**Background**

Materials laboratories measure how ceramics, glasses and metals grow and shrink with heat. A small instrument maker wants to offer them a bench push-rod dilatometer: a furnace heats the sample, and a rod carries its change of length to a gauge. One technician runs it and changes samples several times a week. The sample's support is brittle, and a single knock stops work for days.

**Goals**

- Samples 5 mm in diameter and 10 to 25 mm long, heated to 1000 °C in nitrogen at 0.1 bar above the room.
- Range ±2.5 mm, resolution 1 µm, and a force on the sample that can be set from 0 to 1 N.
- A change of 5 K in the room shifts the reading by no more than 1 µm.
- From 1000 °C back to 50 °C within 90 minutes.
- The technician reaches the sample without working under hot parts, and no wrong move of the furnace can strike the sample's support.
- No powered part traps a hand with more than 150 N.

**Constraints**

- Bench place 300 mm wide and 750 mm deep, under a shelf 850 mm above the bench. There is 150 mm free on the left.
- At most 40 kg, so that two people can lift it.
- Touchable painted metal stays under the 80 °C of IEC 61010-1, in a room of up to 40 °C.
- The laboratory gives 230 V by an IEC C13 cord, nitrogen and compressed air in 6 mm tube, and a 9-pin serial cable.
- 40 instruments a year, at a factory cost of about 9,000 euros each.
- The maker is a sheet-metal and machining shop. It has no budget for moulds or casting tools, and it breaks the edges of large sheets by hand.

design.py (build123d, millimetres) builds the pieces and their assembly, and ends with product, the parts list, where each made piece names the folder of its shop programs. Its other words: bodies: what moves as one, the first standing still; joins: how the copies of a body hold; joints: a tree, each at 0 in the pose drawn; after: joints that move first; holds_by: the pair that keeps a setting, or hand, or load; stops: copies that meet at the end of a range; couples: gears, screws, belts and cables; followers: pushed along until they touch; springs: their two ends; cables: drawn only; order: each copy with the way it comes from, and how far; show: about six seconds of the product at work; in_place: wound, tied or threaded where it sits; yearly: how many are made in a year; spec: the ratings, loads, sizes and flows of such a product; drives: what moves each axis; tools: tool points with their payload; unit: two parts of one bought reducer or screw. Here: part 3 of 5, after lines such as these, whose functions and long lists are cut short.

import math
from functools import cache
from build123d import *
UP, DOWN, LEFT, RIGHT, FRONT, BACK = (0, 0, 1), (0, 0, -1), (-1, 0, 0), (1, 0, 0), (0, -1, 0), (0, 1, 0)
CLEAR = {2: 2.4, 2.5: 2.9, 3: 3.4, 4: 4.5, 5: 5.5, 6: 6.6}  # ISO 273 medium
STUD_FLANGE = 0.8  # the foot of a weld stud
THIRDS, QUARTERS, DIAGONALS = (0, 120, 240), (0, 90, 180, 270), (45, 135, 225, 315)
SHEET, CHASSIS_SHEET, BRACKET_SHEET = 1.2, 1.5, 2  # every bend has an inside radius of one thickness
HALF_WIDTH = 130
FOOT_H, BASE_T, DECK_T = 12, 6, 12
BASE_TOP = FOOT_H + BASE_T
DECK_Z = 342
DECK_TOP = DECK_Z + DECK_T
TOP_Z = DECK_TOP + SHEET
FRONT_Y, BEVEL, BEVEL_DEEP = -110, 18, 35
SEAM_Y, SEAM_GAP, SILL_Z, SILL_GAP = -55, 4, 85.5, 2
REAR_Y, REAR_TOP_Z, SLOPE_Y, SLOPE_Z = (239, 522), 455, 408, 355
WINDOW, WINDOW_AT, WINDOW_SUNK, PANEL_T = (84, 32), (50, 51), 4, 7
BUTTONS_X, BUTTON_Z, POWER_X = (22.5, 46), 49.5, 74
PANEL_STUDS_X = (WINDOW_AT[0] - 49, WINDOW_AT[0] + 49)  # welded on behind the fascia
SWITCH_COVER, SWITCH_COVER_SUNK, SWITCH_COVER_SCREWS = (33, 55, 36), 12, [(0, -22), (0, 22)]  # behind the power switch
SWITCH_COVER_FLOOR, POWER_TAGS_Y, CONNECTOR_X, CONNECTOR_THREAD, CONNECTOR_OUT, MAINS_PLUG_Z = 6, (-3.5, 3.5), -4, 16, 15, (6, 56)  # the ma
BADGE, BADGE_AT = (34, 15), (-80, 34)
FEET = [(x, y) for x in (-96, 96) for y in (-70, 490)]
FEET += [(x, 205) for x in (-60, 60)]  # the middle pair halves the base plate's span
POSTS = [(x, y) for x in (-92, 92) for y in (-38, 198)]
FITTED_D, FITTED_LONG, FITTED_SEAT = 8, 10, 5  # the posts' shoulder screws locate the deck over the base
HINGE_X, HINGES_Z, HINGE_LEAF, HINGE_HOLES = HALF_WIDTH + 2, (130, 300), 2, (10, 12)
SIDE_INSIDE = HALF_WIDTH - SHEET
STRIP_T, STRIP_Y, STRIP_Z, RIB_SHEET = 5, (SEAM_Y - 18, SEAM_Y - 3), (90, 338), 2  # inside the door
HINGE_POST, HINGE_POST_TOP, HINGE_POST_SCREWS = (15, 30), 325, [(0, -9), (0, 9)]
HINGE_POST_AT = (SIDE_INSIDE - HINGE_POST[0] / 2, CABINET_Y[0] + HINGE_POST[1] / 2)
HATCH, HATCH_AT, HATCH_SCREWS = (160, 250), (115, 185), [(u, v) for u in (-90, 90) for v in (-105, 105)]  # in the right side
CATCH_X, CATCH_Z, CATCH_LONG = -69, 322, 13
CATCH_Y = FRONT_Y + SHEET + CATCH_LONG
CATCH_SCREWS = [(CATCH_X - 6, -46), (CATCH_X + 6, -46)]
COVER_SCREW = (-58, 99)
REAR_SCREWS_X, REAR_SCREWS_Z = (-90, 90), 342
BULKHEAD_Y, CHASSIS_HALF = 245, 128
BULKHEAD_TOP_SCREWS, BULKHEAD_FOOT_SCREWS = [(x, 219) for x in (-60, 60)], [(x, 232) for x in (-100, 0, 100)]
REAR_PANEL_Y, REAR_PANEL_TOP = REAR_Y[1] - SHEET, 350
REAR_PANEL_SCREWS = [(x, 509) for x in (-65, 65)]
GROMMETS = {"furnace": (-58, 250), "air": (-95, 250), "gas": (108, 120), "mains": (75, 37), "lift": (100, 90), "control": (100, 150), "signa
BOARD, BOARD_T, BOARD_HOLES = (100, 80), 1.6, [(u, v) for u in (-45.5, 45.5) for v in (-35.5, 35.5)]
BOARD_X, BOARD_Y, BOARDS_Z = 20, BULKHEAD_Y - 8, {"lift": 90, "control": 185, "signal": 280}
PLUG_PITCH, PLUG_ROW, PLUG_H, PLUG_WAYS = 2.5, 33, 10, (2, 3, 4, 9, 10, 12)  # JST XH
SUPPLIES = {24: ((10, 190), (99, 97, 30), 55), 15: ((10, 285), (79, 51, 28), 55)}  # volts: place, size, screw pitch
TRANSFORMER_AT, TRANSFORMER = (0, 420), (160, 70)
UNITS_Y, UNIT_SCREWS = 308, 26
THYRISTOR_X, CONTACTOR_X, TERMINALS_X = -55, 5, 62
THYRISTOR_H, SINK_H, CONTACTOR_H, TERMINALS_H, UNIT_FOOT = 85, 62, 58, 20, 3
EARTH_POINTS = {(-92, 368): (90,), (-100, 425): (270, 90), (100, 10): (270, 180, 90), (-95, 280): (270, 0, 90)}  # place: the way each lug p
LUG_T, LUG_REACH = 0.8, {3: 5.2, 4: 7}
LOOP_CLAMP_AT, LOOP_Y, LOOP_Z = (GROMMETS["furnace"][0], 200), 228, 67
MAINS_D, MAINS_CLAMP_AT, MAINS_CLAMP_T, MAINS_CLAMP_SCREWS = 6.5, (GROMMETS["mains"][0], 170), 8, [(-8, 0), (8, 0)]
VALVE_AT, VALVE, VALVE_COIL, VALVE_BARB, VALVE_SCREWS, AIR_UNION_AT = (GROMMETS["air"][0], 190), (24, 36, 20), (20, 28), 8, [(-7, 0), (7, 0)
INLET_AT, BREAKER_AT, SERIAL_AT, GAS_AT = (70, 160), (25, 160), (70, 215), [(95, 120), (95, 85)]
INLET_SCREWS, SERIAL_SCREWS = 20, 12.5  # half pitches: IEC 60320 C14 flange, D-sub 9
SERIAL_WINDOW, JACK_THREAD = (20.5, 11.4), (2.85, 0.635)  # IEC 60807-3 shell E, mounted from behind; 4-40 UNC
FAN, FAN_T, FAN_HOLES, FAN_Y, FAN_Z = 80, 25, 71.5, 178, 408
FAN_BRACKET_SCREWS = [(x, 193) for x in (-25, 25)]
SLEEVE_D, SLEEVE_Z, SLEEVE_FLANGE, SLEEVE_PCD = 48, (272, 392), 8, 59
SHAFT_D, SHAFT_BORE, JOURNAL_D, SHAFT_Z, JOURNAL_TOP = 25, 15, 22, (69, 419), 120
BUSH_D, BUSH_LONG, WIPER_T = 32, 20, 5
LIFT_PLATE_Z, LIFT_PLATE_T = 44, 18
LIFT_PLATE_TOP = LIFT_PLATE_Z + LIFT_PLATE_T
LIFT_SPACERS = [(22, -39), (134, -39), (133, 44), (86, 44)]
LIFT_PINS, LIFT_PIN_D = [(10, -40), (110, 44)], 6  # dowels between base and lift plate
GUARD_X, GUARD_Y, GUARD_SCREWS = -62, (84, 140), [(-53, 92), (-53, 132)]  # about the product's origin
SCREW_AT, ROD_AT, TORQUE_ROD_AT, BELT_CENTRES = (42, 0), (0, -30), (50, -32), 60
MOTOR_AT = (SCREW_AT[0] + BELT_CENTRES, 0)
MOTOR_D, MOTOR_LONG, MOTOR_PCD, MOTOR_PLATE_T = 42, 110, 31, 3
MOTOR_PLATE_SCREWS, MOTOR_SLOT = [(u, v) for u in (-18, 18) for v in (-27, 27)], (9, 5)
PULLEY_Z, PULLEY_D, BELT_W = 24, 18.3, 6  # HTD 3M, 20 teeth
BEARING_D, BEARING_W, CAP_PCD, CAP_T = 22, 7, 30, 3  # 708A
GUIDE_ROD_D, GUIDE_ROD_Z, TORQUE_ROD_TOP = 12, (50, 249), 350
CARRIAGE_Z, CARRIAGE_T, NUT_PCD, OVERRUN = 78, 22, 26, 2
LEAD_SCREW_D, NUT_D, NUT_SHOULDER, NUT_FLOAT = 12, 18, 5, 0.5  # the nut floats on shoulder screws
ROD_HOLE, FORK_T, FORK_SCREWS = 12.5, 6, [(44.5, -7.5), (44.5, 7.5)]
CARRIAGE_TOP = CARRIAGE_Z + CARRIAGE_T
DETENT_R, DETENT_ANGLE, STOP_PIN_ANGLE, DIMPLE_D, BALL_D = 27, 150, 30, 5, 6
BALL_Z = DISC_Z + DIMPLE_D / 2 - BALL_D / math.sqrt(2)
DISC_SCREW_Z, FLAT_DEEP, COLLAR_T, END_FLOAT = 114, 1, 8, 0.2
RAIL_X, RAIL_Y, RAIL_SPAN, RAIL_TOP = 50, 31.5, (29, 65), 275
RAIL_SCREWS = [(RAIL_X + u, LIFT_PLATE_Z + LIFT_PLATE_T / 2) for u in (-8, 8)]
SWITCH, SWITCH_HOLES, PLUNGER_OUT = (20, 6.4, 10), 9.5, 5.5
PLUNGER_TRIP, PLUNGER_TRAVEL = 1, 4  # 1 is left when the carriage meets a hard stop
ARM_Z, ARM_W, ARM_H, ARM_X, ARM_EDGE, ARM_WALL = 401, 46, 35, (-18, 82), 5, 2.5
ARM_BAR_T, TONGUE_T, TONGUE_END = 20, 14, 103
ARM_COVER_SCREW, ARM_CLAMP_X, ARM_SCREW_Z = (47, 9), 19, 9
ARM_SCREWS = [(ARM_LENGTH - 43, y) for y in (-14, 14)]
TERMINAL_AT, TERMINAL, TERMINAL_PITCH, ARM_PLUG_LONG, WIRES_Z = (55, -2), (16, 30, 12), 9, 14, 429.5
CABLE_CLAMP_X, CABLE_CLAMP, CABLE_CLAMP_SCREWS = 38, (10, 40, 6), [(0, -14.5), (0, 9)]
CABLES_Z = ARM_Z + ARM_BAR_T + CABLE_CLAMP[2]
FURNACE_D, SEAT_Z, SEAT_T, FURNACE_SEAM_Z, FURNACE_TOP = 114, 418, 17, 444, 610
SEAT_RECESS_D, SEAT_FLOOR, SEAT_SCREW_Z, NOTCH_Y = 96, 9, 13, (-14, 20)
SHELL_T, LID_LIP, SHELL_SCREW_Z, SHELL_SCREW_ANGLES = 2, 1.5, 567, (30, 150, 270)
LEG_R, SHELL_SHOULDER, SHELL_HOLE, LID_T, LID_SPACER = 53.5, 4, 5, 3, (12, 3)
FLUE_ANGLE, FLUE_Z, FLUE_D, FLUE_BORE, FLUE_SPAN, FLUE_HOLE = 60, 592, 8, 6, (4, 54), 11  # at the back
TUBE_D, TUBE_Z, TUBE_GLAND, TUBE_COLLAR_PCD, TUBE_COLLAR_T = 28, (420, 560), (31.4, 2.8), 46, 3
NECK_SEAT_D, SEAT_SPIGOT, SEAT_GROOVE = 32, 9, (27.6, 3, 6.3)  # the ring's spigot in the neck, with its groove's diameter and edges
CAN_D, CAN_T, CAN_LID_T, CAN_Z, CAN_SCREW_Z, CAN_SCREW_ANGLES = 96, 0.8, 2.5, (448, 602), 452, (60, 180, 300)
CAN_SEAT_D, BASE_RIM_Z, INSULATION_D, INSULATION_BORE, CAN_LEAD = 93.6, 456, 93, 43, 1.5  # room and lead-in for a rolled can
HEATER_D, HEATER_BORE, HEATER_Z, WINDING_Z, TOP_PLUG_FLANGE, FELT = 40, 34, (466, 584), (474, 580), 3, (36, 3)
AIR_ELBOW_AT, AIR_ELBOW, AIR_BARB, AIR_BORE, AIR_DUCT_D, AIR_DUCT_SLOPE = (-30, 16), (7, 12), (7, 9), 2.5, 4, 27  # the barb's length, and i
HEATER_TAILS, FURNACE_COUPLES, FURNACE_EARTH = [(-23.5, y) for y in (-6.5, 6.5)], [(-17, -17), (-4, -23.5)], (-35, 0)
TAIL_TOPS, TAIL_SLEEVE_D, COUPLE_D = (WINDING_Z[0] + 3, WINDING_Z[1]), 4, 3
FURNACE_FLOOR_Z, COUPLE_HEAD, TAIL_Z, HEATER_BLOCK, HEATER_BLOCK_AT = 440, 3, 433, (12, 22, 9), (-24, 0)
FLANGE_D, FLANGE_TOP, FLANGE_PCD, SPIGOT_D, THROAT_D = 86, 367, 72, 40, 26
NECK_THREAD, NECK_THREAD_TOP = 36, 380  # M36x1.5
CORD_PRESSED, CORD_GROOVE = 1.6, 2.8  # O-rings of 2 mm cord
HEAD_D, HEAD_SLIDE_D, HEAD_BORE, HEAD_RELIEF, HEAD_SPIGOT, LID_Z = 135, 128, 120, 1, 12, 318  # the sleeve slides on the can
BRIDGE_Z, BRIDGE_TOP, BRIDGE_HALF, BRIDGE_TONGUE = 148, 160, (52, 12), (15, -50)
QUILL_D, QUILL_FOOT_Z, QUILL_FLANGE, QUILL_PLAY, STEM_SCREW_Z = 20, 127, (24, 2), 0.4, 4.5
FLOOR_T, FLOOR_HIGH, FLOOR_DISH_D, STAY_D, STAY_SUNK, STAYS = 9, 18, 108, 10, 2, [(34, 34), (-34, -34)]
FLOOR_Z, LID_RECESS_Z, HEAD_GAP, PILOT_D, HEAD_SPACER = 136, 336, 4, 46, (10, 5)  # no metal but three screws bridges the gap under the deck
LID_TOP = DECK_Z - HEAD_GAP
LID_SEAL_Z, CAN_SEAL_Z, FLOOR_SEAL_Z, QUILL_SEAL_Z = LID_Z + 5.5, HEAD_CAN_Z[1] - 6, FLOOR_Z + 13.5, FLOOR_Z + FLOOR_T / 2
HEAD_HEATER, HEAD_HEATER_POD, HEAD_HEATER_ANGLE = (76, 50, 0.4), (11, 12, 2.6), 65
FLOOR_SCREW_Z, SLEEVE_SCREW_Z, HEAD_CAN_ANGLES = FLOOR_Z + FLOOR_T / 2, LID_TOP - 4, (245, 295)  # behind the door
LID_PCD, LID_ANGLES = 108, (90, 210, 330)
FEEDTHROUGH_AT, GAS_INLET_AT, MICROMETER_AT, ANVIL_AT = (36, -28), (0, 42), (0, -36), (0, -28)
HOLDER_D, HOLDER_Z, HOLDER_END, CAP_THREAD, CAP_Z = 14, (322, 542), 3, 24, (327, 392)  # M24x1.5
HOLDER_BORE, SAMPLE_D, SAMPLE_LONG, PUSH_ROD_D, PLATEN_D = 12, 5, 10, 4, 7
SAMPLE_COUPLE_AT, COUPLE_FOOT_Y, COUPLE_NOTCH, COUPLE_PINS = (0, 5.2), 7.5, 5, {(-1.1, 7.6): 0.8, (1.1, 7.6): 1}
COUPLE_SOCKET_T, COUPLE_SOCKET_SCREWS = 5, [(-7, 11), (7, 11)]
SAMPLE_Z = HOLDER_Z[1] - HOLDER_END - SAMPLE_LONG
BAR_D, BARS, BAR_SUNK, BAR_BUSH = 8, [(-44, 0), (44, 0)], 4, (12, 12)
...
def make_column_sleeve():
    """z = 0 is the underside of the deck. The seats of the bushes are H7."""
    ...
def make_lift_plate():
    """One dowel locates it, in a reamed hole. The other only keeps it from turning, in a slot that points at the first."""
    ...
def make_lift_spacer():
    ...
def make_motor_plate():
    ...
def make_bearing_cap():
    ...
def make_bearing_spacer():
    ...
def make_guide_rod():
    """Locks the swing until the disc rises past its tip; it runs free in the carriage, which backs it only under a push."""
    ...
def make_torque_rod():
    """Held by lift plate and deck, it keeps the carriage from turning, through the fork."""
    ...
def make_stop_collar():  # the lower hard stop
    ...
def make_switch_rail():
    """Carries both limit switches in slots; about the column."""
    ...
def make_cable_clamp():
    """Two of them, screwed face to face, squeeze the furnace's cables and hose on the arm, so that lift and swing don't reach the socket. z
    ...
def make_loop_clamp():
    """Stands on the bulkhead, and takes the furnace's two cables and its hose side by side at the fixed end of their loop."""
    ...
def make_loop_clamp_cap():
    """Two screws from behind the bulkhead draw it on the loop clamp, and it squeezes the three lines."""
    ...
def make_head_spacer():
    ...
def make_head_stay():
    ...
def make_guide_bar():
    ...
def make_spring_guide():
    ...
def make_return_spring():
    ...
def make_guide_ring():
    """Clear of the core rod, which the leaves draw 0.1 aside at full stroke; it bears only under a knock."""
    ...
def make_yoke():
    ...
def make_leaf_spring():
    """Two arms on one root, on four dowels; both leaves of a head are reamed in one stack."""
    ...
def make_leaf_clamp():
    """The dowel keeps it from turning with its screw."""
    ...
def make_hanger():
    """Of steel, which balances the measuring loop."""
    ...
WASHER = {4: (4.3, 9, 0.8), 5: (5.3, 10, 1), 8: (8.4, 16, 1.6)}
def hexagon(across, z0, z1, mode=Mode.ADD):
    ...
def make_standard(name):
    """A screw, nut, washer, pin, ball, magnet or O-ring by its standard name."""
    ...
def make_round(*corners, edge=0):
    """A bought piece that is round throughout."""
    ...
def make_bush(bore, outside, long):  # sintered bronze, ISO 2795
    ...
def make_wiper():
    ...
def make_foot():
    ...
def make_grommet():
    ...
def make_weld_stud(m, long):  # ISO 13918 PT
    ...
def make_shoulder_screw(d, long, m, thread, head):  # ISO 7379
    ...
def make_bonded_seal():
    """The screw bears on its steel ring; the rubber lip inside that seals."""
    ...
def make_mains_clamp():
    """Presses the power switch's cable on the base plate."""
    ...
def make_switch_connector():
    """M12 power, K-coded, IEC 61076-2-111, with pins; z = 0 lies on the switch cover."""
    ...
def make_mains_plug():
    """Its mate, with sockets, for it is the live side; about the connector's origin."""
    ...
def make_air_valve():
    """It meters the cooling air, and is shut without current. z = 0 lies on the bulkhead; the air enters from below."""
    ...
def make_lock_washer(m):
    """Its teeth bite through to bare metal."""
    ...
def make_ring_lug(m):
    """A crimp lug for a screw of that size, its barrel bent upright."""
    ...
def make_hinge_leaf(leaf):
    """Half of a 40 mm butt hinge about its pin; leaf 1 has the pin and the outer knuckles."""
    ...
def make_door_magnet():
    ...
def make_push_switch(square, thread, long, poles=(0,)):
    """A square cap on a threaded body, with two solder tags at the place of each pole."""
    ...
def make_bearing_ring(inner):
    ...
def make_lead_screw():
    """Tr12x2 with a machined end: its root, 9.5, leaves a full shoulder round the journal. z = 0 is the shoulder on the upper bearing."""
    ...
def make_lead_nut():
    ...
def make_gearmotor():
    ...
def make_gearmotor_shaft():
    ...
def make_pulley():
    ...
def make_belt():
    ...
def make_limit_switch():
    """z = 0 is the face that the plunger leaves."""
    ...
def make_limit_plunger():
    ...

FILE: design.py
def arm_plug_nose(mode):
    long, wide, high = TERMINAL
    with BuildSketch(Plane.YZ.offset(long / 2)) as sketch:
        Polygon((2 - wide / 2, 2), (wide / 2 - 2, 2), (wide / 2 - 2, high - 5), (wide / 2 - 5, high - 2), (2 - wide / 2, high - 2), align=None)
    extrude(sketch.sketch, amount=-5, mode=mode)


def make_arm_plug():
    """On the furnace's short leads; about the socket's origin."""
    long, wide, high = TERMINAL
    with BuildPart() as part:
        block((long / 2, long / 2 + ARM_PLUG_LONG), (-wide / 2, wide / 2), (1, high - 1), 1)
        arm_plug_nose(Mode.ADD)
    return part.part


def make_heater_terminal():
    """A screw terminal for each tail, 7 deep; z = 0 lies on the furnace's floor."""
    long, wide, high = HEATER_BLOCK
    tails = about((-HEATER_BLOCK_AT[0], 0), HEATER_TAILS)
    with BuildPart() as part:
        block((-long / 2, long / 2), (-wide / 2, wide / 2), (-high, 0), 2)
        drill(level(tails, 0), 2.1, FURNACE_FLOOR_Z - TAIL_Z + 0.5)
        drill(side([(y, -5) for _, y in tails], -long / 2, LEFT), 3, 3)
        drill([at(x, math.copysign(wide / 2, y), -5, (0, math.copysign(1, y), 0)) for x, y in tails], 3.5, 2)
        counterbore([at(0, 0, -high, DOWN)], 2.5, high, high / 2, 4.8)
    return part.part


def make_protective_tube():
    long = TUBE_Z[1] - TUBE_Z[0]
    with BuildPart() as part:
        for d, mode in ((TUBE_D, Mode.ADD), (TUBE_D - 3, Mode.SUBTRACT)):
            Cylinder(d / 2, long - TUBE_D / 2, align=ON, mode=mode)
            with Locations((0, 0, long - TUBE_D / 2)):
                Sphere(d / 2, mode=mode)
    return part.part


def make_heater_tube():
    return make_round((HEATER_BORE, 0), (HEATER_D, 0), (HEATER_D, HEATER_Z[1] - HEATER_Z[0]), (HEATER_BORE, HEATER_Z[1] - HEATER_Z[0]))


def make_heater_winding():
    """52 turns of 1 mm wire, closer at the ends, in their coat of cement. Each doubled tail leaves it in a slack loop, which takes up its growth, and runs down in a sleeve to the terminal."""
    long, tail = WINDING_Z[1] - WINDING_Z[0], TAIL_Z - WINDING_Z[0]
    with BuildPart() as part:
        revolve(ring_section(HEATER_D + 2.6, HEATER_D + 0.05, long, 0), Axis.Z)
        for (x, y), top in zip(HEATER_TAILS, (z - WINDING_Z[0] for z in TAIL_TOPS)):
            boss([at(x, y, tail)], 2, top - tail)
            block((x, 0.4 - HEATER_D / 2), (y - 0.5, y + 0.5), (top - 2, top - 1))
    return part.part


def make_tail_sleeve(top):
    long = top - 2 - FURNACE_FLOOR_Z
    return make_round((2.2, 0), (TAIL_SLEEVE_D, 0), (TAIL_SLEEVE_D, long), (2.2, long))

def make_bottom_plug():
    """Its pedestal lifts the heater off the base. A slanted duct leads the cooling air from the elbow into the bore, above the felt ring."""
    high, top, bore, pedestal = BASE_RIM_Z - FURNACE_SEAM_Z, HEATER_Z[0] - FURNACE_SEAM_Z, TUBE_D + 1.5, INSULATION_BORE - 0.4
    (felt, deep), (x, y) = FELT, AIR_ELBOW_AT
    duct = Rot(0, 0, math.degrees(math.atan2(y, x))) * Pos(math.hypot(x, y)) * Rot(0, 90 + AIR_DUCT_SLOPE, 0) * Pos(0, 0, 5)
    with BuildPart() as part:
        revolve(half_section(
            (felt, 0), (85.6, 0), (85.6, high), (pedestal, high), (pedestal, top), (HEATER_BORE - 1, top), (HEATER_BORE - 1, top + 6), (bore, top + 6), (bore, deep), (felt, deep), edge=0), Axis.Z)
        drill(level(FURNACE_COUPLES, high), COUPLE_D + 0.4, high)
        drill(level(HEATER_TAILS, high), TAIL_SLEEVE_D + 0.4, high)
        drill([duct], AIR_DUCT_D, 32)
    return part.part


def make_felt_ring():
    """Wipes the protective tube, so that the cooling air goes upward."""
    d, t = FELT
    return make_round((TUBE_D - 0.4, 0), (d, 0), (d, t), (TUBE_D - 0.4, t))


def make_insulation():
    long = HEATER_Z[1] - BASE_RIM_Z
    with BuildPart() as part:
        revolve(half_section((INSULATION_BORE, 0, 1), (INSULATION_D, 0), (INSULATION_D, long, CAN_LEAD), (INSULATION_BORE, long), edge=0), Axis.Z)
        for x, y in HEATER_TAILS + FURNACE_COUPLES:
            window([Rot(0, 0, math.degrees(math.atan2(y, x))) * at(math.hypot(x, y) - 4, 0, long)], 13, 5, long, None)
    return part.part


def make_top_plug():
    """Ends just over the protective tube, which can't leave its gland. The cooling air leaves by its bore."""
    flange, low = INSULATION_BORE - 0.4, TUBE_Z[1] + 2 - HEATER_Z[1]
    return make_round((FLUE_BORE, low), (HEATER_BORE - 1, low), (HEATER_BORE - 1, 0), (flange, 0), (flange, TOP_PLUG_FLANGE), (FLUE_BORE, TOP_PLUG_FLANGE))


def make_top_board():
    """Lies between the heater's end and the can's lid, and turns the cooling air into the flue, which points along x."""
    high, flue = CAN_Z[1] - HEATER_Z[1], FLUE_Z - HEATER_Z[1]
    mouth, roof = at(INSULATION_D / 2, 0, flue, RIGHT), flue + FLUE_D / 2
    with BuildPart() as part:
        revolve(half_section(
            (INSULATION_BORE, 0), (INSULATION_D, 0), (INSULATION_D, high, CAN_LEAD), (8, high), (8, high - 1), (0, high - 1), (0, roof), (FLUE_BORE, roof),
            (FLUE_BORE, TOP_PLUG_FLANGE), (INSULATION_BORE, TOP_PLUG_FLANGE), edge=0), Axis.Z)
        drill([mouth], FLUE_D + 0.1, INSULATION_D / 2 - FLUE_SPAN[0])
        drill([mouth], FLUE_BORE - 1, INSULATION_D / 2)
    return part.part


def make_flue_tube():
    """Blows out through the shell's hole, away from the user, and draws the jacket's air along."""
    long = FLUE_SPAN[1] - FLUE_SPAN[0]
    return make_round((FLUE_BORE, 0), (FLUE_D, 0), (FLUE_D, long), (FLUE_BORE, long))


def make_lid_spacer():
    """A soft heat break, which the lid's screw squeezes by a sixth."""
    d, t = LID_SPACER
    return make_round((CLEAR[3], 0), (d, 0), (d, t), (CLEAR[3], t))


def make_furnace_couple():
    """A closed alumina sheath on a nipple, which screws into the furnace's floor from below; z = 0 is its shoulder."""
    floor, long = FURNACE_SEAM_Z - FURNACE_FLOOR_Z, sum(WINDING_Z) / 2 - FURNACE_FLOOR_Z
    with BuildPart() as part:
        revolve(half_section((0, 0), (5, 0), (5, floor), (COUPLE_D, floor), (COUPLE_D, long, 0.8), (0, long), edge=0), Axis.Z)
        hexagon(7, -COUPLE_HEAD, 0)
    return part.part


def make_sample_couple():
    """It plugs in from above, under the holder's flange; its tip stands beside the middle of the sample. z = 0 is the underside of the lid."""
    wide, high = COUPLE_NOTCH - 0.2, HOLDER_Z[0] - LID_Z - 0.1
    with BuildPart() as part:
        block((-wide / 2, wide / 2), (SAMPLE_COUPLE_AT[1] - 0.8, COUPLE_FOOT_Y), (0, high))
        boss([at(0, COUPLE_FOOT_Y, 0)], wide, high)
        boss([at(*SAMPLE_COUPLE_AT, 0)], 1.2, SAMPLE_Z + SAMPLE_LONG / 2 - LID_Z)
        for pin, d in COUPLE_PINS.items():
            boss([at(*pin, -4)], d, 4)
    return part.part


def make_couple_socket():
    t = COUPLE_SOCKET_T
    with BuildPart() as part:
        block((-10, 10), (6, 14.5), (-t, 0), 1)
        for pin, d in COUPLE_PINS.items():
            drill([at(*pin, 0)], d, 4.3)
        drill(level(COUPLE_SOCKET_SCREWS, 0), CLEAR[2], t)
    return part.part


def make_head_terminal():
    """The fine leads of the measuring train end here, and the flat cable plugs in."""
    with BuildPart() as part:
        block((-12, 12), (-4, 4), (0, HEAD_TERMINAL_T), 1)
        drill(level(HEAD_TERMINAL_SCREWS, HEAD_TERMINAL_T), CLEAR[2], HEAD_TERMINAL_T)
    return part.part


def make_thermistor():
    return make_round((0, -8), (2, -8), (2, 0), (0, 0))


def make_head_heater():
    """A self-adhesive foil; the pod, on x, holds its thermistor and its thermal fuse."""
    (d, bore, t), (long, wide, high) = HEAD_HEATER, HEAD_HEATER_POD
    with BuildPart() as part:
        revolve(ring_section(d, bore, t, 0), Axis.Z)
        block((d / 2 - 1 - long, d / 2 - 1), (-wide / 2, wide / 2), (t, high), 1)
    return part.part


def make_rod_plunger():
    """z = 0 is the tip of its ball, as the rod presses it in."""
    return make_round((0, 0), (1.5, 0, 0.4), (1.5, 0.5), (3, 0.5), (3, 7), (0, 7))


def make_holder():
    """A flanged silica tube with a ground end plate and a loading window."""
    long = HOLDER_Z[1] - HOLDER_Z[0]
    with BuildPart() as part:
        revolve(half_section((HOLDER_BORE, 0), (HOLDER_D + 6, 0), (HOLDER_D + 6, 3), (HOLDER_D, 3), (HOLDER_D, long, 1), (0, long), (0, long - HOLDER_END), (HOLDER_BORE, long - HOLDER_END), edge=0), Axis.Z)
        with BuildSketch(Plane.YZ):
            with Locations((-HOLDER_D / 2 - 1, long - HOLDER_END - 20)):
                RectangleRounded(HOLDER_D, 38, 4)
        extrude(amount=HOLDER_D, both=True, mode=Mode.SUBTRACT)
    return part.part


def make_push_rod():
    """The rim of its platen centres the sample and keeps it from sliding off."""
    floor, cup = SAMPLE_Z - PUSH_ROD_Z, SAMPLE_D + 0.6
    return make_round((0, 0), (PUSH_ROD_D, 0, 0.6), (PUSH_ROD_D, floor - 3), (PLATEN_D, floor - 1.5), (PLATEN_D, floor + 0.6), (cup + 0.6, floor + 0.6), (cup, floor), (0, floor))


def make_sample():
    return make_round((0, 0), (SAMPLE_D, 0), (SAMPLE_D, SAMPLE_LONG), (0, SAMPLE_LONG))


def make_lvdt():
    long = SLIDE_H - 2 * GUIDE_RING_T
    return make_round((7, 0), (LVDT_D - 0.04, 0), (LVDT_D - 0.04, long), (7, long), edge=0.3)


def make_lvdt_core():
    return make_round((CORE_ROD_D + 0.05, -11), (6, -11), (6, 11), (CORE_ROD_D + 0.05, 11))


def make_force_winding():
    """Five layers of up to 45 turns, 0.28 over the enamel."""
    low, high = WINDING_AT[0] + WINDING_ROOM, WINDING_AT[1] - WINDING_ROOM
    return make_round((25.2, low), (28.2, low), (28.2, high), (25.2, high))


def make_micrometer_sleeve():
    """z = 0 is the shoulder under its stem."""
    return make_round((SPINDLE_D, -42), (12, -42), (12, -6), (14, -6), (14, 0), (STEM_D, 0), (STEM_D, STEM_LONG), (SPINDLE_D + 0.1, STEM_LONG), (SPINDLE_D + 0.1, -22), (SPINDLE_D, -22), edge=0.3)


def make_micrometer_spindle():
    """At the upper end of its travel."""
    tip = SPINDLE_COLLAR_Z + SPINDLE_COLLAR[1] + 0.5 - QUILL_FOOT_Z
    return make_round((0, -58), (10, -58), (10, -48), (17, -48), (17, -16), (13.4, -9), (12.2, -9), (12.2, -44), (SPINDLE_D, -44), (SPINDLE_D, tip), (0, tip), edge=0.3)


def make_feedthrough():
    with BuildPart() as part:
        hexagon(17, 0, 4)
        revolve(half_section((0, -14), (12, -14), (12, 0), (14, 0), (14, 26), (9, 30), (0, 30), edge=0), Axis.Z)
    return part.part


def make_gas_fitting(thread, long):
    """A compression fitting for 6 mm tube, on a thread of that length."""
    with BuildPart() as part:
        hexagon(thread + 4, 0, 5)
        boss([at(0, 0, -long)], thread, long)
        boss([at(0, 0, 5)], 10, 4)
        hexagon(12, 9, 20)
        drill([at(0, 0, 20)], 4, 20 + long)
    return part.part


def make_transformer():
    """A toroid with a potted centre and a terminal pad."""
    d, high = TRANSFORMER
    with BuildPart() as part:
        with BuildSketch(Plane.XZ):
            with Locations((d / 2 - 27.5, high / 2)):
                RectangleRounded(55, high, 12)
        revolve(axis=Axis.Z)
        revolve(half_section((8.5, 0), (110, 0), (110, high + 2), (8.5, high + 2), edge=0), Axis.Z)
        block((-25, 25), (-72, -58), (high - 8, high + 6), 2)
    return part.part


def make_power_unit(wide, high, fins=0):
    """A contactor, heat sink or terminal block on its screw-down foot."""
    with BuildPart() as part:
        block((-wide / 2, wide / 2), (-UNIT_SCREWS - 5, UNIT_SCREWS + 5), (0, UNIT_FOOT), 2)
        block((-wide / 2, wide / 2), (5 - UNIT_SCREWS, UNIT_SCREWS - 5), (UNIT_FOOT, high), 2)
        drill(level([(0, -UNIT_SCREWS), (0, UNIT_SCREWS)], UNIT_FOOT), CLEAR[4], UNIT_FOOT)
        for k in range(fins):
            for s in (-1, 1):
                block((s * 5, s * wide), (-UNIT_SCREWS, UNIT_SCREWS), (8 + 7 * k, 12.5 + 7 * k), mode=Mode.SUBTRACT)
    return part.part


def make_thyristor_module():
    """The insulated module on its heat sink."""
    with BuildPart() as part:
        block((-22.5, 22.5), (5 - UNIT_SCREWS, UNIT_SCREWS - 5), (SINK_H, THYRISTOR_H), 2)
    return part.part


def make_supply(volts):
    _, (w, h, t), pitch = SUPPLIES[volts]
    with BuildPart() as part:
        block((-w / 2, w / 2), (-h / 2, h / 2), (0, t), 1)
        window([at(0, h / 2 - 6, t)], w - 20, 12, 8)  # its terminal strip
        drill(level([(-pitch / 2, 0), (pitch / 2, 0)], 0, DOWN), 3, 6)
    return part.part


def make_inlet():
    with BuildPart() as part:
        block((-25, 25), (-12, 12), (0, 3), 4)
        block((-14, 14), (-10.5, 10.5), (-48, 0), 3)
        window([at(0, 0, 3)], 24, 16, 16, 2)
        for x, y in ((-7, -2), (7, -2), (0, 2)):
            block((x - 1, x + 1), (y - 2, y + 2), (-13, 0))
        drill(level([(-INLET_SCREWS, 0), (INLET_SCREWS, 0)], 3), CLEAR[3], 3)
    return part.part


def make_breaker():
    with BuildPart() as part:
        block((-14, 14), (-7, 7), (-34, 0), 1)
        revolve(half_section((0, 0), (12, 0), (12, 10), (7, 10), (7, 15), (0, 15), edge=0.3), Axis.Z)
    return part.part


def make_serial_socket():
    """z = 0 is the front of its flange."""
    with BuildPart() as part:
        block((-15.4, 15.4), (-6.25, 6.25), (-0.8, 0), 1)
        block((-8.15, 8.15), (-3.95, 3.95), (0, 6), 2.5)
        block((-9.65, 9.65), (-5.35, 5.35), (-9, -0.8), 2)
        boss(level([(-SERIAL_SCREWS, 0), (SERIAL_SCREWS, 0)], -4), 5, 4)
        drill(level([(-SERIAL_SCREWS, 0), (SERIAL_SCREWS, 0)], 0), JACK_THREAD[0], 4)
    return part.part


def make_jack_post():
    with BuildPart() as part:
        hexagon(4.75, 0, 4.8)
        boss([at(0, 0, -5)], JACK_THREAD[0], 5)
        drill([at(0, 0, 4.8)], JACK_THREAD[0], 3.8)
    return part.part


def make_fan():
    """It blows toward its struts, at z = 0."""
    with BuildPart() as part:
        block((-FAN / 2, FAN / 2), (-FAN / 2, FAN / 2), (0, FAN_T), 4)
        drill([at(0, 0, FAN_T)], FAN - 4, FAN_T)
        drill(level(about((0, -FAN_Z), FAN_SCREWS), FAN_T), CLEAR[4], FAN_T)
        boss([at(0, 0, 0)], 32, 2)
        boss([at(0, 0, 2)], 8, 12)
        with PolarLocations(26.5, 4, 45):
            Box(24, 3, 2, align=ON)
    return part.part


def make_fan_rotor():
    with BuildPart() as part:
        revolve(half_section((8.1, 2.3), (32, 2.3), (32, FAN_T - 1, 2), (0, FAN_T - 1), (0, 14), (8.1, 14), edge=0), Axis.Z)
        with Locations(*(Rot(0, 0, k * 360 / 7) * Pos(25, 0, 13) * Rot(40, 0, 0) for k in range(7))):
            Box(23, 19, 1.2)
    return part.part


def make_plug(ways):
    """A keyed header with its plug in it."""
    half = (ways * PLUG_PITCH + 2.4) / 2
    with BuildPart() as part:
        block((-half, half), (-2.9, 2.9), (0, 7))
        block((0.8 - half, half - 0.8), (-2, 2), (7, PLUG_H))
    return part.part


# ================================================================ where the standard parts go
SCREW, MOTOR = COLUMN * Pos(*SCREW_AT), COLUMN * Pos(*MOTOR_AT)
PANEL = at(WINDOW_AT[0], FRONT_Y + SHEET, WINDOW_AT[1], FRONT)
PANEL_BACK = FRONT_Y + SHEET + PANEL_T
SWITCH_PLACES = [(x, BUTTON_Z) for x in BUTTONS_X], [(POWER_X, BUTTON_Z)]
SHAFT_TURN = ARM * Pos(0, 0, SHAFT_Z[0])
DETENT = COLUMN * Pos(*polar(DETENT_R, DETENT_ANGLE))
BAR_HALF = ARM_W / 2 - ARM_WALL - 0.05
LEAF_FACES = [(LEAVES_Z[0], -1, DOWN), (LEAVES_Z[1], 1, UP)]
REAR_PANEL_INSIDE = REAR_PANEL_Y - CHASSIS_SHEET
EARTH_STUDS = [  # door, cabinet, service panel, rear cover, rear panel twice, bulkhead
    at(SIDE_INSIDE - STRIP_T, sum(STRIP_Y) / 2, 275, LEFT), at(SIDE_INSIDE, 10, 95, LEFT), at(HALF_WIDTH, 60, 80, LEFT), at(-SIDE_INSIDE, 425, 80, RIGHT), at(-100, REAR_PANEL_INSIDE, 80, FRONT),
    at(-108, REAR_PANEL_INSIDE, 325, FRONT), at(-95, BULKHEAD_Y, 80, BACK)]
STUD_SEATS = [place * Pos(0, 0, STUD_FLANGE) for place in EARTH_STUDS]
STUD_LUGS = [place * Pos(0, 0, LUG_T) * Rot(0, 0, -90) for place in STUD_SEATS]
BASE_LUGS = [Pos(x, y, BASE_TOP + k * LUG_T) * Rot(0, 0, angle) for (x, y), angles in EARTH_POINTS.items() for k, angle in enumerate(angles, 1)]
EARTH_STACKS = [Pos(x, y, BASE_TOP + (1 + len(angles)) * LUG_T) for (x, y), angles in EARTH_POINTS.items()]
FURNACE_LUG = FURNACE * Pos(*FURNACE_EARTH, FURNACE_FLOOR_Z) * Rot(0, 180, 0)
TRANSFORMER_TOP = BASE_TOP + TRANSFORMER[1] + 2
BULKHEAD_INSIDE = BULKHEAD_Y - CHASSIS_SHEET
SWITCH_COVER_PLACE = at(POWER_X, PANEL_BACK, BUTTON_Z, BACK)
CONNECTOR_PLACE, VALVE_PLACE, FAN_PLACE = SWITCH_COVER_PLACE * Pos(CONNECTOR_X, 0, SWITCH_COVER[2]), wall([VALVE_AT], BULKHEAD_Y, BACK)[0], at(0, FAN_Y - FAN_T, FAN_Z, BACK)
ARM_SOCKET, MICROMETER_PLACE = ARM * Pos(*TERMINAL_AT, ARM_Z + ARM_BAR_T), Pos(*MICROMETER_AT, QUILL_FOOT_Z)
HEAD_HEATER_PLACE = Pos(0, 0, LID_TOP) * Rot(0, 0, HEAD_HEATER_ANGLE)
SHELL_SCREWS = radial(LEG_R + SHELL_SHOULDER, SHELL_SCREW_ANGLES, SHELL_SCREW_Z)
BAR_SEALS, STAY_SEALS = level(BARS, LID_TOP - 6), level(STAYS, LID_TOP - 6) + level(STAYS, FLOOR_Z, DOWN)
SLIDE = Pos(0, 0, SLIDE_Z)


def leaf_places(ends, out):
    return [p for z, s, way in LEAF_FACES for p in level(ends, z + s * out, way)]


def clamp_places(ends):
    return [Pos(x, y, z + s * (LEAF_T + LEAF_CLAMP_T / 2) - LEAF_CLAMP_T / 2) * Rot(0, 0, 180 * (x < 0)) for z, s, _ in LEAF_FACES for x, y in ends]


def o_ring_at(z):
    return [Pos(0, 0, z)]


STANDARD = {  # name: what is bought, and its places
    "Foot nut": ("ISO4035 M8", level(FEET, BASE_TOP)),
    "Hinge post screw": ("ISO4762 M5x16", level(about(HINGE_POST_AT, HINGE_POST_SCREWS), FOOT_H, DOWN)),
    "Cover pin": ("ISO2338 5x16", level(LUGS, FOOT_H)),
    "Bracket nut": ("CLINCH M4", side(SIDE_HOLES, SIDE_INSIDE - BRACKET_SHEET, LEFT)),
    "Bracket screw": ("ISO4762 M4x8", level(BRACKETS, BASE_TOP + BRACKET_SHEET)),
    "Cabinet screw": ("ISO7380 M4x8", side(SIDE_HOLES[:2], HALF_WIDTH)),
    "Rear cover screw": ("ISO7380 M4x8", side(SIDE_HOLES[2:], HALF_WIDTH)),
    "Service nut": ("CLINCH M4", side(HATCH_HOLES, SIDE_INSIDE, LEFT)),
    "Service screw": ("ISO7380 M4x6", side(HATCH_HOLES, HALF_WIDTH + SHEET)),
    "Rear lip screw": ("ISO7380 M4x8", wall([(x, REAR_SCREWS_Z) for x in REAR_SCREWS_X], REAR_Y[1], BACK)),
    "Top screw": ("ISO7380 M3x6", [at(*COVER_SCREW, TOP_Z)]),
    "Hinge screw": ("ISO10642 M3x10", hinge_holes(1, HINGE_X)),
    "Door screw": ("ISO10642 M3x8", hinge_holes(-1, HINGE_X)),
    "Catch screw": ("ISO4762 M4x10", level(CATCH_SCREWS, DECK_Z - BRACKET_SHEET, DOWN)),
    "Door magnet screw": ("ISO4762 M4x8", wall([(CATCH_X, CATCH_Z)], CATCH_Y + BRACKET_SHEET, BACK)),
    "Panel nut": ("ISO4032 M3", wall([(x, WINDOW_AT[1]) for x in PANEL_STUDS_X], PANEL_BACK, BACK)),
    "Button nut": ("ISO4035 M10x0.75", wall(SWITCH_PLACES[0], PANEL_BACK, BACK)),
    "Power switch nut": ("ISO4035 M16x1", wall(SWITCH_PLACES[1], PANEL_BACK, BACK)),
    "Switch cover screw": ("ISO4762 M3x30", level(SWITCH_COVER_SCREWS, SWITCH_COVER[2] - SWITCH_COVER_SUNK, UP, SWITCH_COVER_PLACE)),
    "Mains clamp screw": ("ISO7380 M3x14", level(MAINS_CLAMP_HOLES, BASE_TOP + MAINS_CLAMP_T)),
    "Bulkhead nut": ("CLINCH M4", level(BULKHEAD_TOP_SCREWS, DECK_Z - CHASSIS_SHEET, DOWN) + level(BULKHEAD_FOOT_SCREWS, BASE_TOP + CHASSIS_SHEET)),
    "Bulkhead screw": ("ISO4762 M4x12", level(BULKHEAD_TOP_SCREWS, DECK_TOP - 5) + level(BULKHEAD_FOOT_SCREWS, FOOT_H, DOWN)),
    "Standoff": ("STANDOFF M3x8", wall(STANDOFFS, BULKHEAD_Y)),
    "Board screw": ("ISO4762 M3x6", wall(STANDOFFS, BOARD_Y - BOARD_T)),
    "Supply screw": ("ISO7380 M3x6", wall(SUPPLY_SCREWS, BULKHEAD_INSIDE)),
    "Valve screw": ("ISO7380 M3x6", wall(VALVE_HOLES, BULKHEAD_INSIDE)),
    "Loop clamp screw": ("ISO7380 M3x25", wall(LOOP_CLAMP_HOLES, BULKHEAD_Y, BACK)),
    "Transformer screw": ("ISO4762 M8x90", [at(*TRANSFORMER_AT, FOOT_H, DOWN)]),
    "Transformer washer": ("ISO7089 M8", [at(*TRANSFORMER_AT, TRANSFORMER_TOP)]),
    "Transformer nut": ("ISO7040 M8", [at(*TRANSFORMER_AT, TRANSFORMER_TOP + WASHER[8][2])]),
    "Unit screw": ("ISO4762 M4x8", level(UNIT_HOLES, BASE_TOP + UNIT_FOOT)),
    "Earth washer": ("ISO7089 M4", EARTH_STACKS),
    "Inlet earth screw": ("ISO4762 M4x8", [EARTH_STACKS[0] * Pos(0, 0, WASHER[4][2])]),
    "Earth screw": ("ISO4762 M4x10", [place * Pos(0, 0, WASHER[4][2]) for place in EARTH_STACKS[1:]]),
    "Earth nut": ("ISO4032 M4", [place * Pos(0, 0, 2 * LUG_T) for place in STUD_SEATS]),
    "Rear panel nut": ("CLINCH M4", level(REAR_PANEL_SCREWS, BASE_TOP + CHASSIS_SHEET) + wall([(x, REAR_SCREWS_Z) for x in REAR_SCREWS_X], REAR_PANEL_INSIDE)),
    "Rear panel screw": ("ISO4762 M4x12", level(REAR_PANEL_SCREWS, FOOT_H, DOWN)),
    "Inlet screw": ("ISO7380 M3x8", wall(INLET_HOLES, REAR_PANEL_Y + 3, BACK)),
    "Socket nut": ("ISO4032 M3", wall(INLET_HOLES, REAR_PANEL_INSIDE)),
    "Panel fitting nut": ("ISO4035 M12x1", wall([BREAKER_AT], REAR_PANEL_Y, BACK) + wall([*GAS_AT, AIR_UNION_AT], REAR_PANEL_INSIDE)),
    "Fan nut": ("CLINCH M4", wall(FAN_SCREWS, FAN_Y + CHASSIS_SHEET, BACK)),
    "Fan screw": ("ISO4762 M4x30", wall(FAN_SCREWS, FAN_Y - FAN_T)),
    "Fan bracket screw": ("ISO4762 M4x12", level(FAN_BRACKET_SCREWS, TOP_Z + CHASSIS_SHEET)),
    "Sleeve screw": ("ISO4762 M4x16", level(circle(SLEEVE_PCD, DIAGONALS), DECK_Z - SLEEVE_FLANGE, DOWN, COLUMN)),
    "Lift pin": ("ISO2338 6x40", level(LIFT_PINS, FOOT_H, UP, COLUMN)),
    "Guard screw": ("ISO7380 M4x8", level(GUARD_SCREWS, BASE_TOP + CHASSIS_SHEET)),
    "Lift plate washer": ("ISO7089 M5", level(LIFT_SPACERS, LIFT_PLATE_TOP, UP, COLUMN)),
    "Lift plate screw": ("ISO4762 M5x50", level(LIFT_SPACERS, LIFT_PLATE_TOP + WASHER[5][2], UP, COLUMN)),
    "Bearing cap screw": ("ISO7380 M3x8", level(circle(CAP_PCD, THIRDS), LIFT_PLATE_TOP + CAP_T, UP, SCREW)),
    "Bearing nut": ("ISO4035 M8x1", [SCREW * at(0, 0, LIFT_PLATE_Z, DOWN)]),
    "Screw pulley set screw": ("ISO4026 M3x5", radial(7.5, [270], PULLEY_Z + 12, SCREW)),
    "Motor pulley set screw": ("ISO4026 M3x5", radial(7.5, [270], PULLEY_Z + 12, MOTOR)),
    "Motor plate nut": ("CLINCH M4", level(MOTOR_PLATE_SCREWS, LIFT_PLATE_Z - MOTOR_PLATE_T, DOWN, MOTOR)),
    "Motor plate washer": ("ISO7089 M4", level(MOTOR_PLATE_SCREWS, LIFT_PLATE_TOP, UP, MOTOR)),
    "Motor plate screw": ("ISO4762 M4x25", level(MOTOR_PLATE_SCREWS, LIFT_PLATE_TOP + WASHER[4][2], UP, MOTOR)),
    "Motor screw": ("ISO7380 M3x8", level(circle(MOTOR_PCD, DIAGONALS), LIFT_PLATE_Z - MOTOR_PLATE_T, DOWN, MOTOR)),
    "Guide rod screw": ("ISO4762 M5x16", level([ROD_AT, TORQUE_ROD_AT], LIFT_PLATE_Z, DOWN, COLUMN)),
    "Stop collar set screw": ("ISO4026 M4x5", radial(GUIDE_ROD_D / 2 + 5, [270], (LIFT_PLATE_TOP + CARRIAGE_Z - OVERRUN) / 2, COLUMN * Pos(*ROD_AT))),
    "Rail screw": ("ISO4762 M4x10", [COLUMN * p for p in wall(RAIL_SCREWS, RAIL_Y + BRACKET_SHEET, BACK)]),
    "Limit screw": ("ISO4762 M2x12", [COLUMN * p for p in wall(LIMIT_SCREWS, RAIL_Y - SWITCH[1])]),
    "Limit nut": ("ISO4032 M2", [COLUMN * p for p in wall(LIMIT_SCREWS, RAIL_Y + BRACKET_SHEET, BACK)]),
    "Fork screw": ("ISO10642 M3x12", level(FORK_SCREWS, CARRIAGE_TOP + FORK_T, UP, COLUMN * FORK)),
    "Stop pin": ("ISO2338 6x16", [COLUMN * at(*polar(DETENT_R, STOP_PIN_ANGLE), CARRIAGE_TOP - 10)]),
    "Detent screw": ("ISO4026 M8x6", [DETENT * at(0, 0, CARRIAGE_Z, DOWN)]),
    "Detent ball": ("BALL 6", [DETENT * Pos(0, 0, BALL_Z)]),
    "Disc set screw": ("ISO4026 M6x8", radial(JOURNAL_D / 2 - FLAT_DEEP + 8, [270], DISC_SCREW_Z, ARM) + radial(JOURNAL_D / 2 + 8, [180], DISC_SCREW_Z, ARM)),
    "Shaft collar set screw": ("ISO4026 M4x5", radial(JOURNAL_D / 2 + 5, [180], CARRIAGE_Z - END_FLOAT - COLLAR_T / 2, COLUMN)),
    "Arm clamp screw": ("ISO4762 M5x25", [ARM * at(ARM_CLAMP_X, BAR_HALF - 6, ARM_Z + ARM_SCREW_Z, BACK)]),
    "Arm set screw": ("ISO4026 M5x8", radial(SHAFT_D / 2 - FLAT_DEEP + 8, [270], ARM_Z + ARM_SCREW_Z, ARM)),
    "Arm cover screw": ("ISO7380 M3x8", [ARM * at(ARM_COVER_SCREW[0], s * ARM_W / 2, ARM_Z + ARM_COVER_SCREW[1], (0, s, 0)) for s in (-1, 1)]),
    "Terminal screw": ("ISO4762 M2.5x8", level(TERMINAL_HOLES, ARM_Z + ARM_BAR_T + TERMINAL[2] - 8, UP, ARM)),
    "Cable clamp screw": ("ISO10642 M3x20", level(CABLE_CLAMP_HOLES, CABLES_Z + CABLE_CLAMP[2], UP, ARM)),
    "Tongue screw": ("ISO4762 M4x20", level(ARM_SCREWS, ARM_Z + 5, DOWN, ARM)),
    "Seat set screw": ("ISO4026 M3x8", radial((SEAT_RECESS_D - 0.1) / 2 + 8, THIRDS, SEAT_Z + SEAT_SCREW_Z, FURNACE)),
    "Tube O-ring": ("ORING 27.5x2", o_ring_at(SEAT_Z + SEAT_FLOOR - TUBE_GLAND[1] / 2)),

    "Tube collar screw": ("ISO7380 M3x8", level(circle(TUBE_COLLAR_PCD, THIRDS), SEAT_Z + SEAT_FLOOR + TUBE_COLLAR_T, UP, FURNACE)),
    "Furnace earth screw": ("ISO7380 M3x5", level([FURNACE_EARTH], FURNACE_FLOOR_Z - 2 * LUG_T, DOWN, FURNACE)),
    "Heater terminal screw": ("ISO4762 M2.5x8", level([HEATER_BLOCK_AT], FURNACE_FLOOR_Z - HEATER_BLOCK[2] / 2, DOWN, FURNACE)),
    "Can screw": ("ISO7380 M3x5", radial(CAN_D / 2, CAN_SCREW_ANGLES, CAN_SCREW_Z, FURNACE)),
    "Furnace lid screw": ("ISO10642 M3x8", [at(0, 0, FURNACE_TOP)]),
    "Flange screw": ("ISO4762 M4x16", level(circle(FLANGE_PCD, QUARTERS), FLANGE_TOP - 5)),
    "Flange O-ring": ("ORING 34x2", o_ring_at(LID_RECESS_Z + CORD_PRESSED / 2)),
    "Neck O-ring": ("ORING 29x2", o_ring_at(NECK_THREAD_TOP + CORD_PRESSED / 2)),
    "Seat O-ring": ("ORING 27x2.5", o_ring_at(SEAT_Z - sum(SEAT_GROOVE[1:]) / 2)),
    "Holder O-ring": ("ORING 15x2.5", o_ring_at(CAP_Z[0] - 1)),
    "Lid O-ring": ("ORING 124.4x2", o_ring_at(LID_SEAL_Z)),
    "Can O-ring": ("ORING 124.4x2", o_ring_at(CAN_SEAL_Z)),
    "Floor O-ring": ("ORING 116.4x2", o_ring_at(FLOOR_SEAL_Z)),
    "Quill O-ring": ("ORING 17x2", [Pos(*MICROMETER_AT, QUILL_SEAL_Z)]),
    "Spindle O-ring": ("ORING 6.3x2", [MICROMETER_PLACE * Pos(0, 0, STEM_LONG + 1.3)]),
    "Head screw": ("ISO4762 M5x20", level(circle(LID_PCD, LID_ANGLES), DECK_TOP - 6)),
    "Head can screw": ("ISO7380 M4x10", radial((HEAD_SLIDE_D - 0.1) / 2, HEAD_CAN_ANGLES, FLOOR_SCREW_Z)),
    "Head sleeve screw": ("ISO7380 M4x10", radial(HEAD_D / 2, HEAD_CAN_ANGLES, SLEEVE_SCREW_Z)),
    "Bar top screw": ("ISO4762 M4x20", [place * Pos(0, 0, 1) for place in BAR_SEALS]),
    "Bar foot screw": ("ISO4762 M4x12", level(BARS, BRIDGE_Z + 4.2, DOWN)),
    "Stay top screw": ("ISO4762 M4x20", [place * Pos(0, 0, 1) for place in STAY_SEALS[:2]]),
    "Stay foot screw": ("ISO4762 M4x16", [place * Pos(0, 0, 1) for place in STAY_SEALS[2:]]),
    "Stem set screw": ("ISO4026 M4x5", radial(STEM_D / 2 + 5, [270], STEM_SCREW_Z, MICROMETER_PLACE)),
    "Spindle set screw": ("ISO4026 M3x6", radial(SPINDLE_D / 2 + 6, [270], SPINDLE_COLLAR_Z + SPINDLE_COLLAR[1] / 2 - QUILL_FOOT_Z, MICROMETER_PLACE)),
    "Couple socket screw": ("ISO4762 M2x8", level(COUPLE_SOCKET_SCREWS, LID_Z - COUPLE_SOCKET_T, DOWN)),
    "Head terminal screw": ("ISO4762 M2x12", [SLIDE * p for p in wall(HEAD_TERMINAL_HOLES, SLIDE_FRONT - HEAD_TERMINAL_T)]),
    "LVDT set screw": ("ISO4026 M3x4", wall(about((0, SLIDE_Z), SLIDE_SCREWS), 0.02 - LVDT_D / 2 - 4)),
    "Hanger screw": ("ISO4762 M4x55", level(HANGERS, MAGNET_PLATE_Z + 4.2, DOWN)),
    "Pot screw": ("ISO10642 M3x10", level(POT_SCREWS, MAGNET_PLATE_Z, DOWN)),
    "Anvil ball": ("BALL 5", [Pos(*ANVIL_AT, SPINDLE_COLLAR_Z - ANVIL_BALL / 2)]),
    "Force magnet": ("MAGNET 22x12", [Pos(0, 0, POT_Z + POT_FLOOR)]),
    "Root screw": ("ISO4762 M2.5x6", leaf_places(LEAF_SCREWS[2:], LEAF_T + LEAF_CLAMP_T)),
    "Yoke screw": ("ISO4762 M2.5x5", leaf_places(LEAF_SCREWS[:2], LEAF_T + LEAF_CLAMP_T)),
    "Root pin": ("ISO2338 2.5x6", leaf_places(LEAF_PINS[2:], -YOKE_T)),
    "Yoke pin": ("ISO2338 2.5x6", leaf_places(LEAF_PINS[:2], -YOKE_T)),
}


def fitted(name):
    bought, places = STANDARD[name]
    return [place * make_standard(bought) for place in places]


if __name__ == "__main__":
    lug, post, foot, spacer, grommet, board = make_cover_lug(), make_post(), make_foot(), make_lift_spacer(), make_grommet(), make_board()
    fixed_leaf, door_leaf, button, union = make_hinge_leaf(1), make_hinge_leaf(-1), make_push_switch(13, 10, 22), make_gas_fitting(12, 20)
    inner_ring, outer_ring, pulley, limit, plunger = make_bearing_ring(True), make_bearing_ring(False), make_pulley(), make_limit_switch(), make_limit_plunger()
    column_bush, bar_bush, couple = make_bush(SHAFT_D, BUSH_D, BUSH_LONG), make_bush(BAR_D, *BAR_BUSH), make_furnace_couple()
    bar, spring_guide, spring, hanger, guide_ring = make_guide_bar(), make_spring_guide(), make_return_spring(), make_hanger(), make_guide_ring()
    yoke, leaf, leaf_clamp, stud, earth_lug = make_yoke(), make_leaf_spring(), make_leaf_clamp(), make_weld_stud(3, 12), make_ring_lug(4)
    rib, earth_stud, lock_washer, bracket = make_door_rib(), make_weld_stud(4, 8), make_lock_washer(4), make_cover_bracket()
    post_screw, nut_screw = make_shoulder_screw(FITTED_D, FITTED_LONG, 6, 11, (13, 5.5)), make_shoulder_screw(4, NUT_SHOULDER, 3, 7, (7, 3))
    head_spacer, bar_seal, jack_post = make_head_spacer(), make_bonded_seal(), make_jack_post()
    stay, cable_clamp, shell_screw = make_head_stay(), make_cable_clamp(), make_shoulder_screw(4, SHELL_SHOULDER, 3, 4, (6, 3))
    plugs = {ways: make_plug(ways) for ways in PLUG_WAYS}
    assembly = Compound(children=[
        Pos(0, 0, FOOT_H) * make_base_plate(),  # Base plate-1
        *[Pos(x, y) * foot for x, y in FEET],  # Foot
        *[Pos(x, y, BASE_TOP) * post for x, y in POSTS],  # Post
        *[place * post_screw for place in level(POSTS, FOOT_H, DOWN)],  # Post foot screw
        *[place * post_screw for place in level(POSTS, DECK_Z + BASE_T)],  # Post top screw
        Pos(0, 0, DECK_Z) * make_deck(),  # Deck-1
        Location() * make_cabinet_cover(),  # Cabinet cover-1
        Location() * make_cabinet_side(),  # Cabinet side-1
        Location() * make_fascia(),  # Fascia-1
        Location() * make_door(),  # Door-1
        side([HATCH_AT], HALF_WIDTH)[0] * make_service_panel(),  # Service panel-1
        HINGE_POST_PLACE * make_hinge_post(),  # Hinge post-1
        Location() * make_door_strip(),  # Door strip-1
        *[Pos(0, 0, z - RIB_SHEET / 2) * rib for z in HINGES_Z],  # Door rib
        Location() * make_rear_cover(),  # Rear cover-1
        Location() * make_rear_side(),  # Rear side-1
        *[Pos(x, y, BASE_TOP) * Rot(0, 0, 180) * lug for x, y in LUGS[:2]],  # Cover lug
        *[Pos(x, y, BASE_TOP) * Rot(0, 0, 180) * lug for x, y in LUGS[2:]],  # Rear lug
        *[Pos(x, y, BASE_TOP) * bracket for x, y in BRACKETS],  # Cover bracket
        *[Pos(HINGE_X, SEAM_Y, z) * fixed_leaf for z in HINGES_Z],  # Hinge leaf
        *[Pos(HINGE_X, SEAM_Y, z) * door_leaf for z in HINGES_Z],  # Door leaf
        Location() * make_catch_bracket(),  # Catch bracket-1
        at(CATCH_X, CATCH_Y, CATCH_Z, FRONT) * make_door_magnet(),  # Door magnet-1
        *[place * stud for place in wall([(x, WINDOW_AT[1]) for x in PANEL_STUDS_X], FRONT_Y + SHEET, BACK)],  # Panel stud
        PANEL * make_switch_panel(),  # Switch panel-1
        *[place * button for place in wall(SWITCH_PLACES[0], FRONT_Y + SHEET + WINDOW_SUNK)],  # Lift button
        wall(SWITCH_PLACES[1], FRONT_Y + SHEET + WINDOW_SUNK)[0] * make_push_switch(18, 16, 22, POWER_TAGS_Y),  # Power switch-1
        SWITCH_COVER_PLACE * make_switch_cover(),  # Switch cover-1
        CONNECTOR_PLACE * make_switch_connector(),  # Switch connector-1
        CONNECTOR_PLACE * make_mains_plug(),  # Mains plug-1
        Pos(*MAINS_CLAMP_AT, BASE_TOP) * make_mains_clamp(),  # Mains clamp-1
        wall([BADGE_AT], FRONT_Y)[0] * make_badge(),  # Badge-1
        Location() * make_bulkhead(),  # Bulkhead-1
        *[place * grommet for place in wall(GROMMETS.values(), BULKHEAD_Y, BACK)],  # Grommet
        wall([LOOP_CLAMP_AT], LOOP_Y, BACK)[0] * make_loop_clamp(),  # Loop clamp-1
        wall([LOOP_CLAMP_AT], LOOP_Y)[0] * make_loop_clamp_cap(),  # Loop clamp cap-1
        VALVE_PLACE * make_air_valve(),  # Air valve-1
        BOARDS["lift"] * board,  # Lift board-1
        BOARDS["control"] * board,  # Control board-1
        BOARDS["signal"] * board,  # Signal board-1
        *[place * plugs[2] for place in plug_places(2)],  # Plug 2 way
        *[place * plugs[3] for place in plug_places(3)],  # Plug 3 way
        *[place * plugs[4] for place in plug_places(4)],  # Plug 4 way
        *[place * plugs[9] for place in plug_places(9)],  # Plug 9 way
        *[place * plugs[10] for place in plug_places(10)],  # Plug 10 way
        *[place * plugs[12] for place in plug_places(12)],  # Plug 12 way
        wall([SUPPLIES[24][0]], BULKHEAD_Y, BACK)[0] * make_supply(24),  # Drive supply-1
        wall([SUPPLIES[15][0]], BULKHEAD_Y, BACK)[0] * make_supply(15),  # Signal supply-1
        Pos(*TRANSFORMER_AT, BASE_TOP) * make_transformer(),  # Transformer-1
        Pos(THYRISTOR_X, UNITS_Y, BASE_TOP) * make_power_unit(45, SINK_H, 7),  # Thyristor sink-1
        Pos(THYRISTOR_X, UNITS_Y, BASE_TOP) * make_thyristor_module(),  # Thyristor unit-1
        Pos(CONTACTOR_X, UNITS_Y, BASE_TOP) * make_power_unit(45, CONTACTOR_H),  # Contactor-1
        Pos(TERMINALS_X, UNITS_Y, BASE_TOP) * make_power_unit(40, TERMINALS_H),  # Mains terminal-1
        *[place * earth_stud for place in EARTH_STUDS],  # Earth stud
        *[place * lock_washer for place in STUD_SEATS + level(EARTH_POINTS, BASE_TOP)],  # Earth lock washer
        *[place * earth_lug for place in STUD_LUGS + BASE_LUGS],  # Earth lug
        Location() * make_rear_panel(),  # Rear panel-1
        wall([INLET_AT], REAR_PANEL_Y, BACK)[0] * make_inlet(),  # Mains inlet-1
        wall([BREAKER_AT], REAR_PANEL_INSIDE, BACK)[0] * make_breaker(),  # Breaker-1
        wall([SERIAL_AT], REAR_PANEL_INSIDE, BACK)[0] * make_serial_socket(),  # Serial socket-1
        *[place * jack_post for place in wall(SERIAL_HOLES, REAR_PANEL_Y, BACK)],  # Jack post
        wall(GAS_AT, REAR_PANEL_Y, BACK)[0] * union,  # Gas union-1
        wall(GAS_AT, REAR_PANEL_Y, BACK)[1] * union,  # Outlet union-1
        wall([AIR_UNION_AT], REAR_PANEL_Y, BACK)[0] * union,  # Air union-1
        Location() * make_fan_bracket(),  # Fan bracket-1
        FAN_PLACE * make_fan(),  # Fan-1
        FAN_PLACE * make_fan_rotor(),  # Fan rotor-1
        COLUMN * Pos(0, 0, DECK_Z) * make_column_sleeve(),  # Column sleeve-1
        *[COLUMN * Pos(0, 0, z) * column_bush for z in (SLEEVE_Z[0], SLEEVE_Z[1] - WIPER_T - BUSH_LONG)],  # Column bush
        COLUMN * Pos(0, 0, SLEEVE_Z[1] - WIPER_T) * make_wiper(),  # Wiper-1
        COLUMN * Pos(0, 0, LIFT_PLATE_Z) * make_lift_plate(),  # Lift plate-1
        *[place * spacer for place in level(LIFT_SPACERS, BASE_TOP, UP, COLUMN)],  # Lift spacer
        *[SCREW * Pos(0, 0, LIFT_PLATE_TOP - k * BEARING_W) * outer_ring for k in (2, 1)],  # Bearing outer ring
        *[SCREW * Pos(0, 0, LIFT_PLATE_TOP - k * BEARING_W) * inner_ring for k in (2, 1)],  # Bearing inner ring
        SCREW * Pos(0, 0, LIFT_PLATE_TOP) * make_bearing_cap(),  # Bearing cap-1
        SCREW * Pos(0, 0, LIFT_PLATE_Z) * make_bearing_spacer(),  # Bearing spacer-1
        SCREW * Pos(0, 0, LIFT_PLATE_TOP) * make_lead_screw(),  # Lead screw-1
        SCREW * Pos(0, 0, CARRIAGE_Z) * make_lead_nut(),  # Lead nut-1
        *[place * nut_screw for place in level(circle(NUT_PCD, DIAGONALS), CARRIAGE_Z - NUT_SHOULDER, DOWN, SCREW)],  # Lead nut screw
        *[place * Pos(0, 0, PULLEY_Z) * pulley for place in (SCREW, MOTOR)],  # Pulley
        SCREW * Pos(BELT_CENTRES / 2, 0, PULLEY_Z + 1.5) * make_belt(),  # Belt-1
        Location() * make_belt_guard(),  # Belt guard-1
        MOTOR * Pos(0, 0, LIFT_PLATE_Z - MOTOR_PLATE_T) * make_motor_plate(),  # Motor plate-1
        MOTOR * Pos(0, 0, LIFT_PLATE_Z) * make_gearmotor(),  # Gearmotor-1
        MOTOR * Pos(0, 0, LIFT_PLATE_Z) * make_gearmotor_shaft(),  # Gearmotor shaft-1
        COLUMN * Pos(*ROD_AT, GUIDE_ROD_Z[0]) * make_guide_rod(),  # Guide rod-1
        COLUMN * Pos(*TORQUE_ROD_AT, GUIDE_ROD_Z[0]) * make_torque_rod(),  # Torque rod-1
        COLUMN * Pos(*ROD_AT, LIFT_PLATE_TOP) * make_stop_collar(),  # Stop collar-1
        COLUMN * make_switch_rail(),  # Switch rail-1
        *[place * limit for place in LIMITS],  # Limit switch
        LIMITS[0] * Pos(0, 0, -PLUNGER_TRIP) * plunger,  # Limit plunger-1
        LIMITS[1] * plunger,  # Limit plunger-2
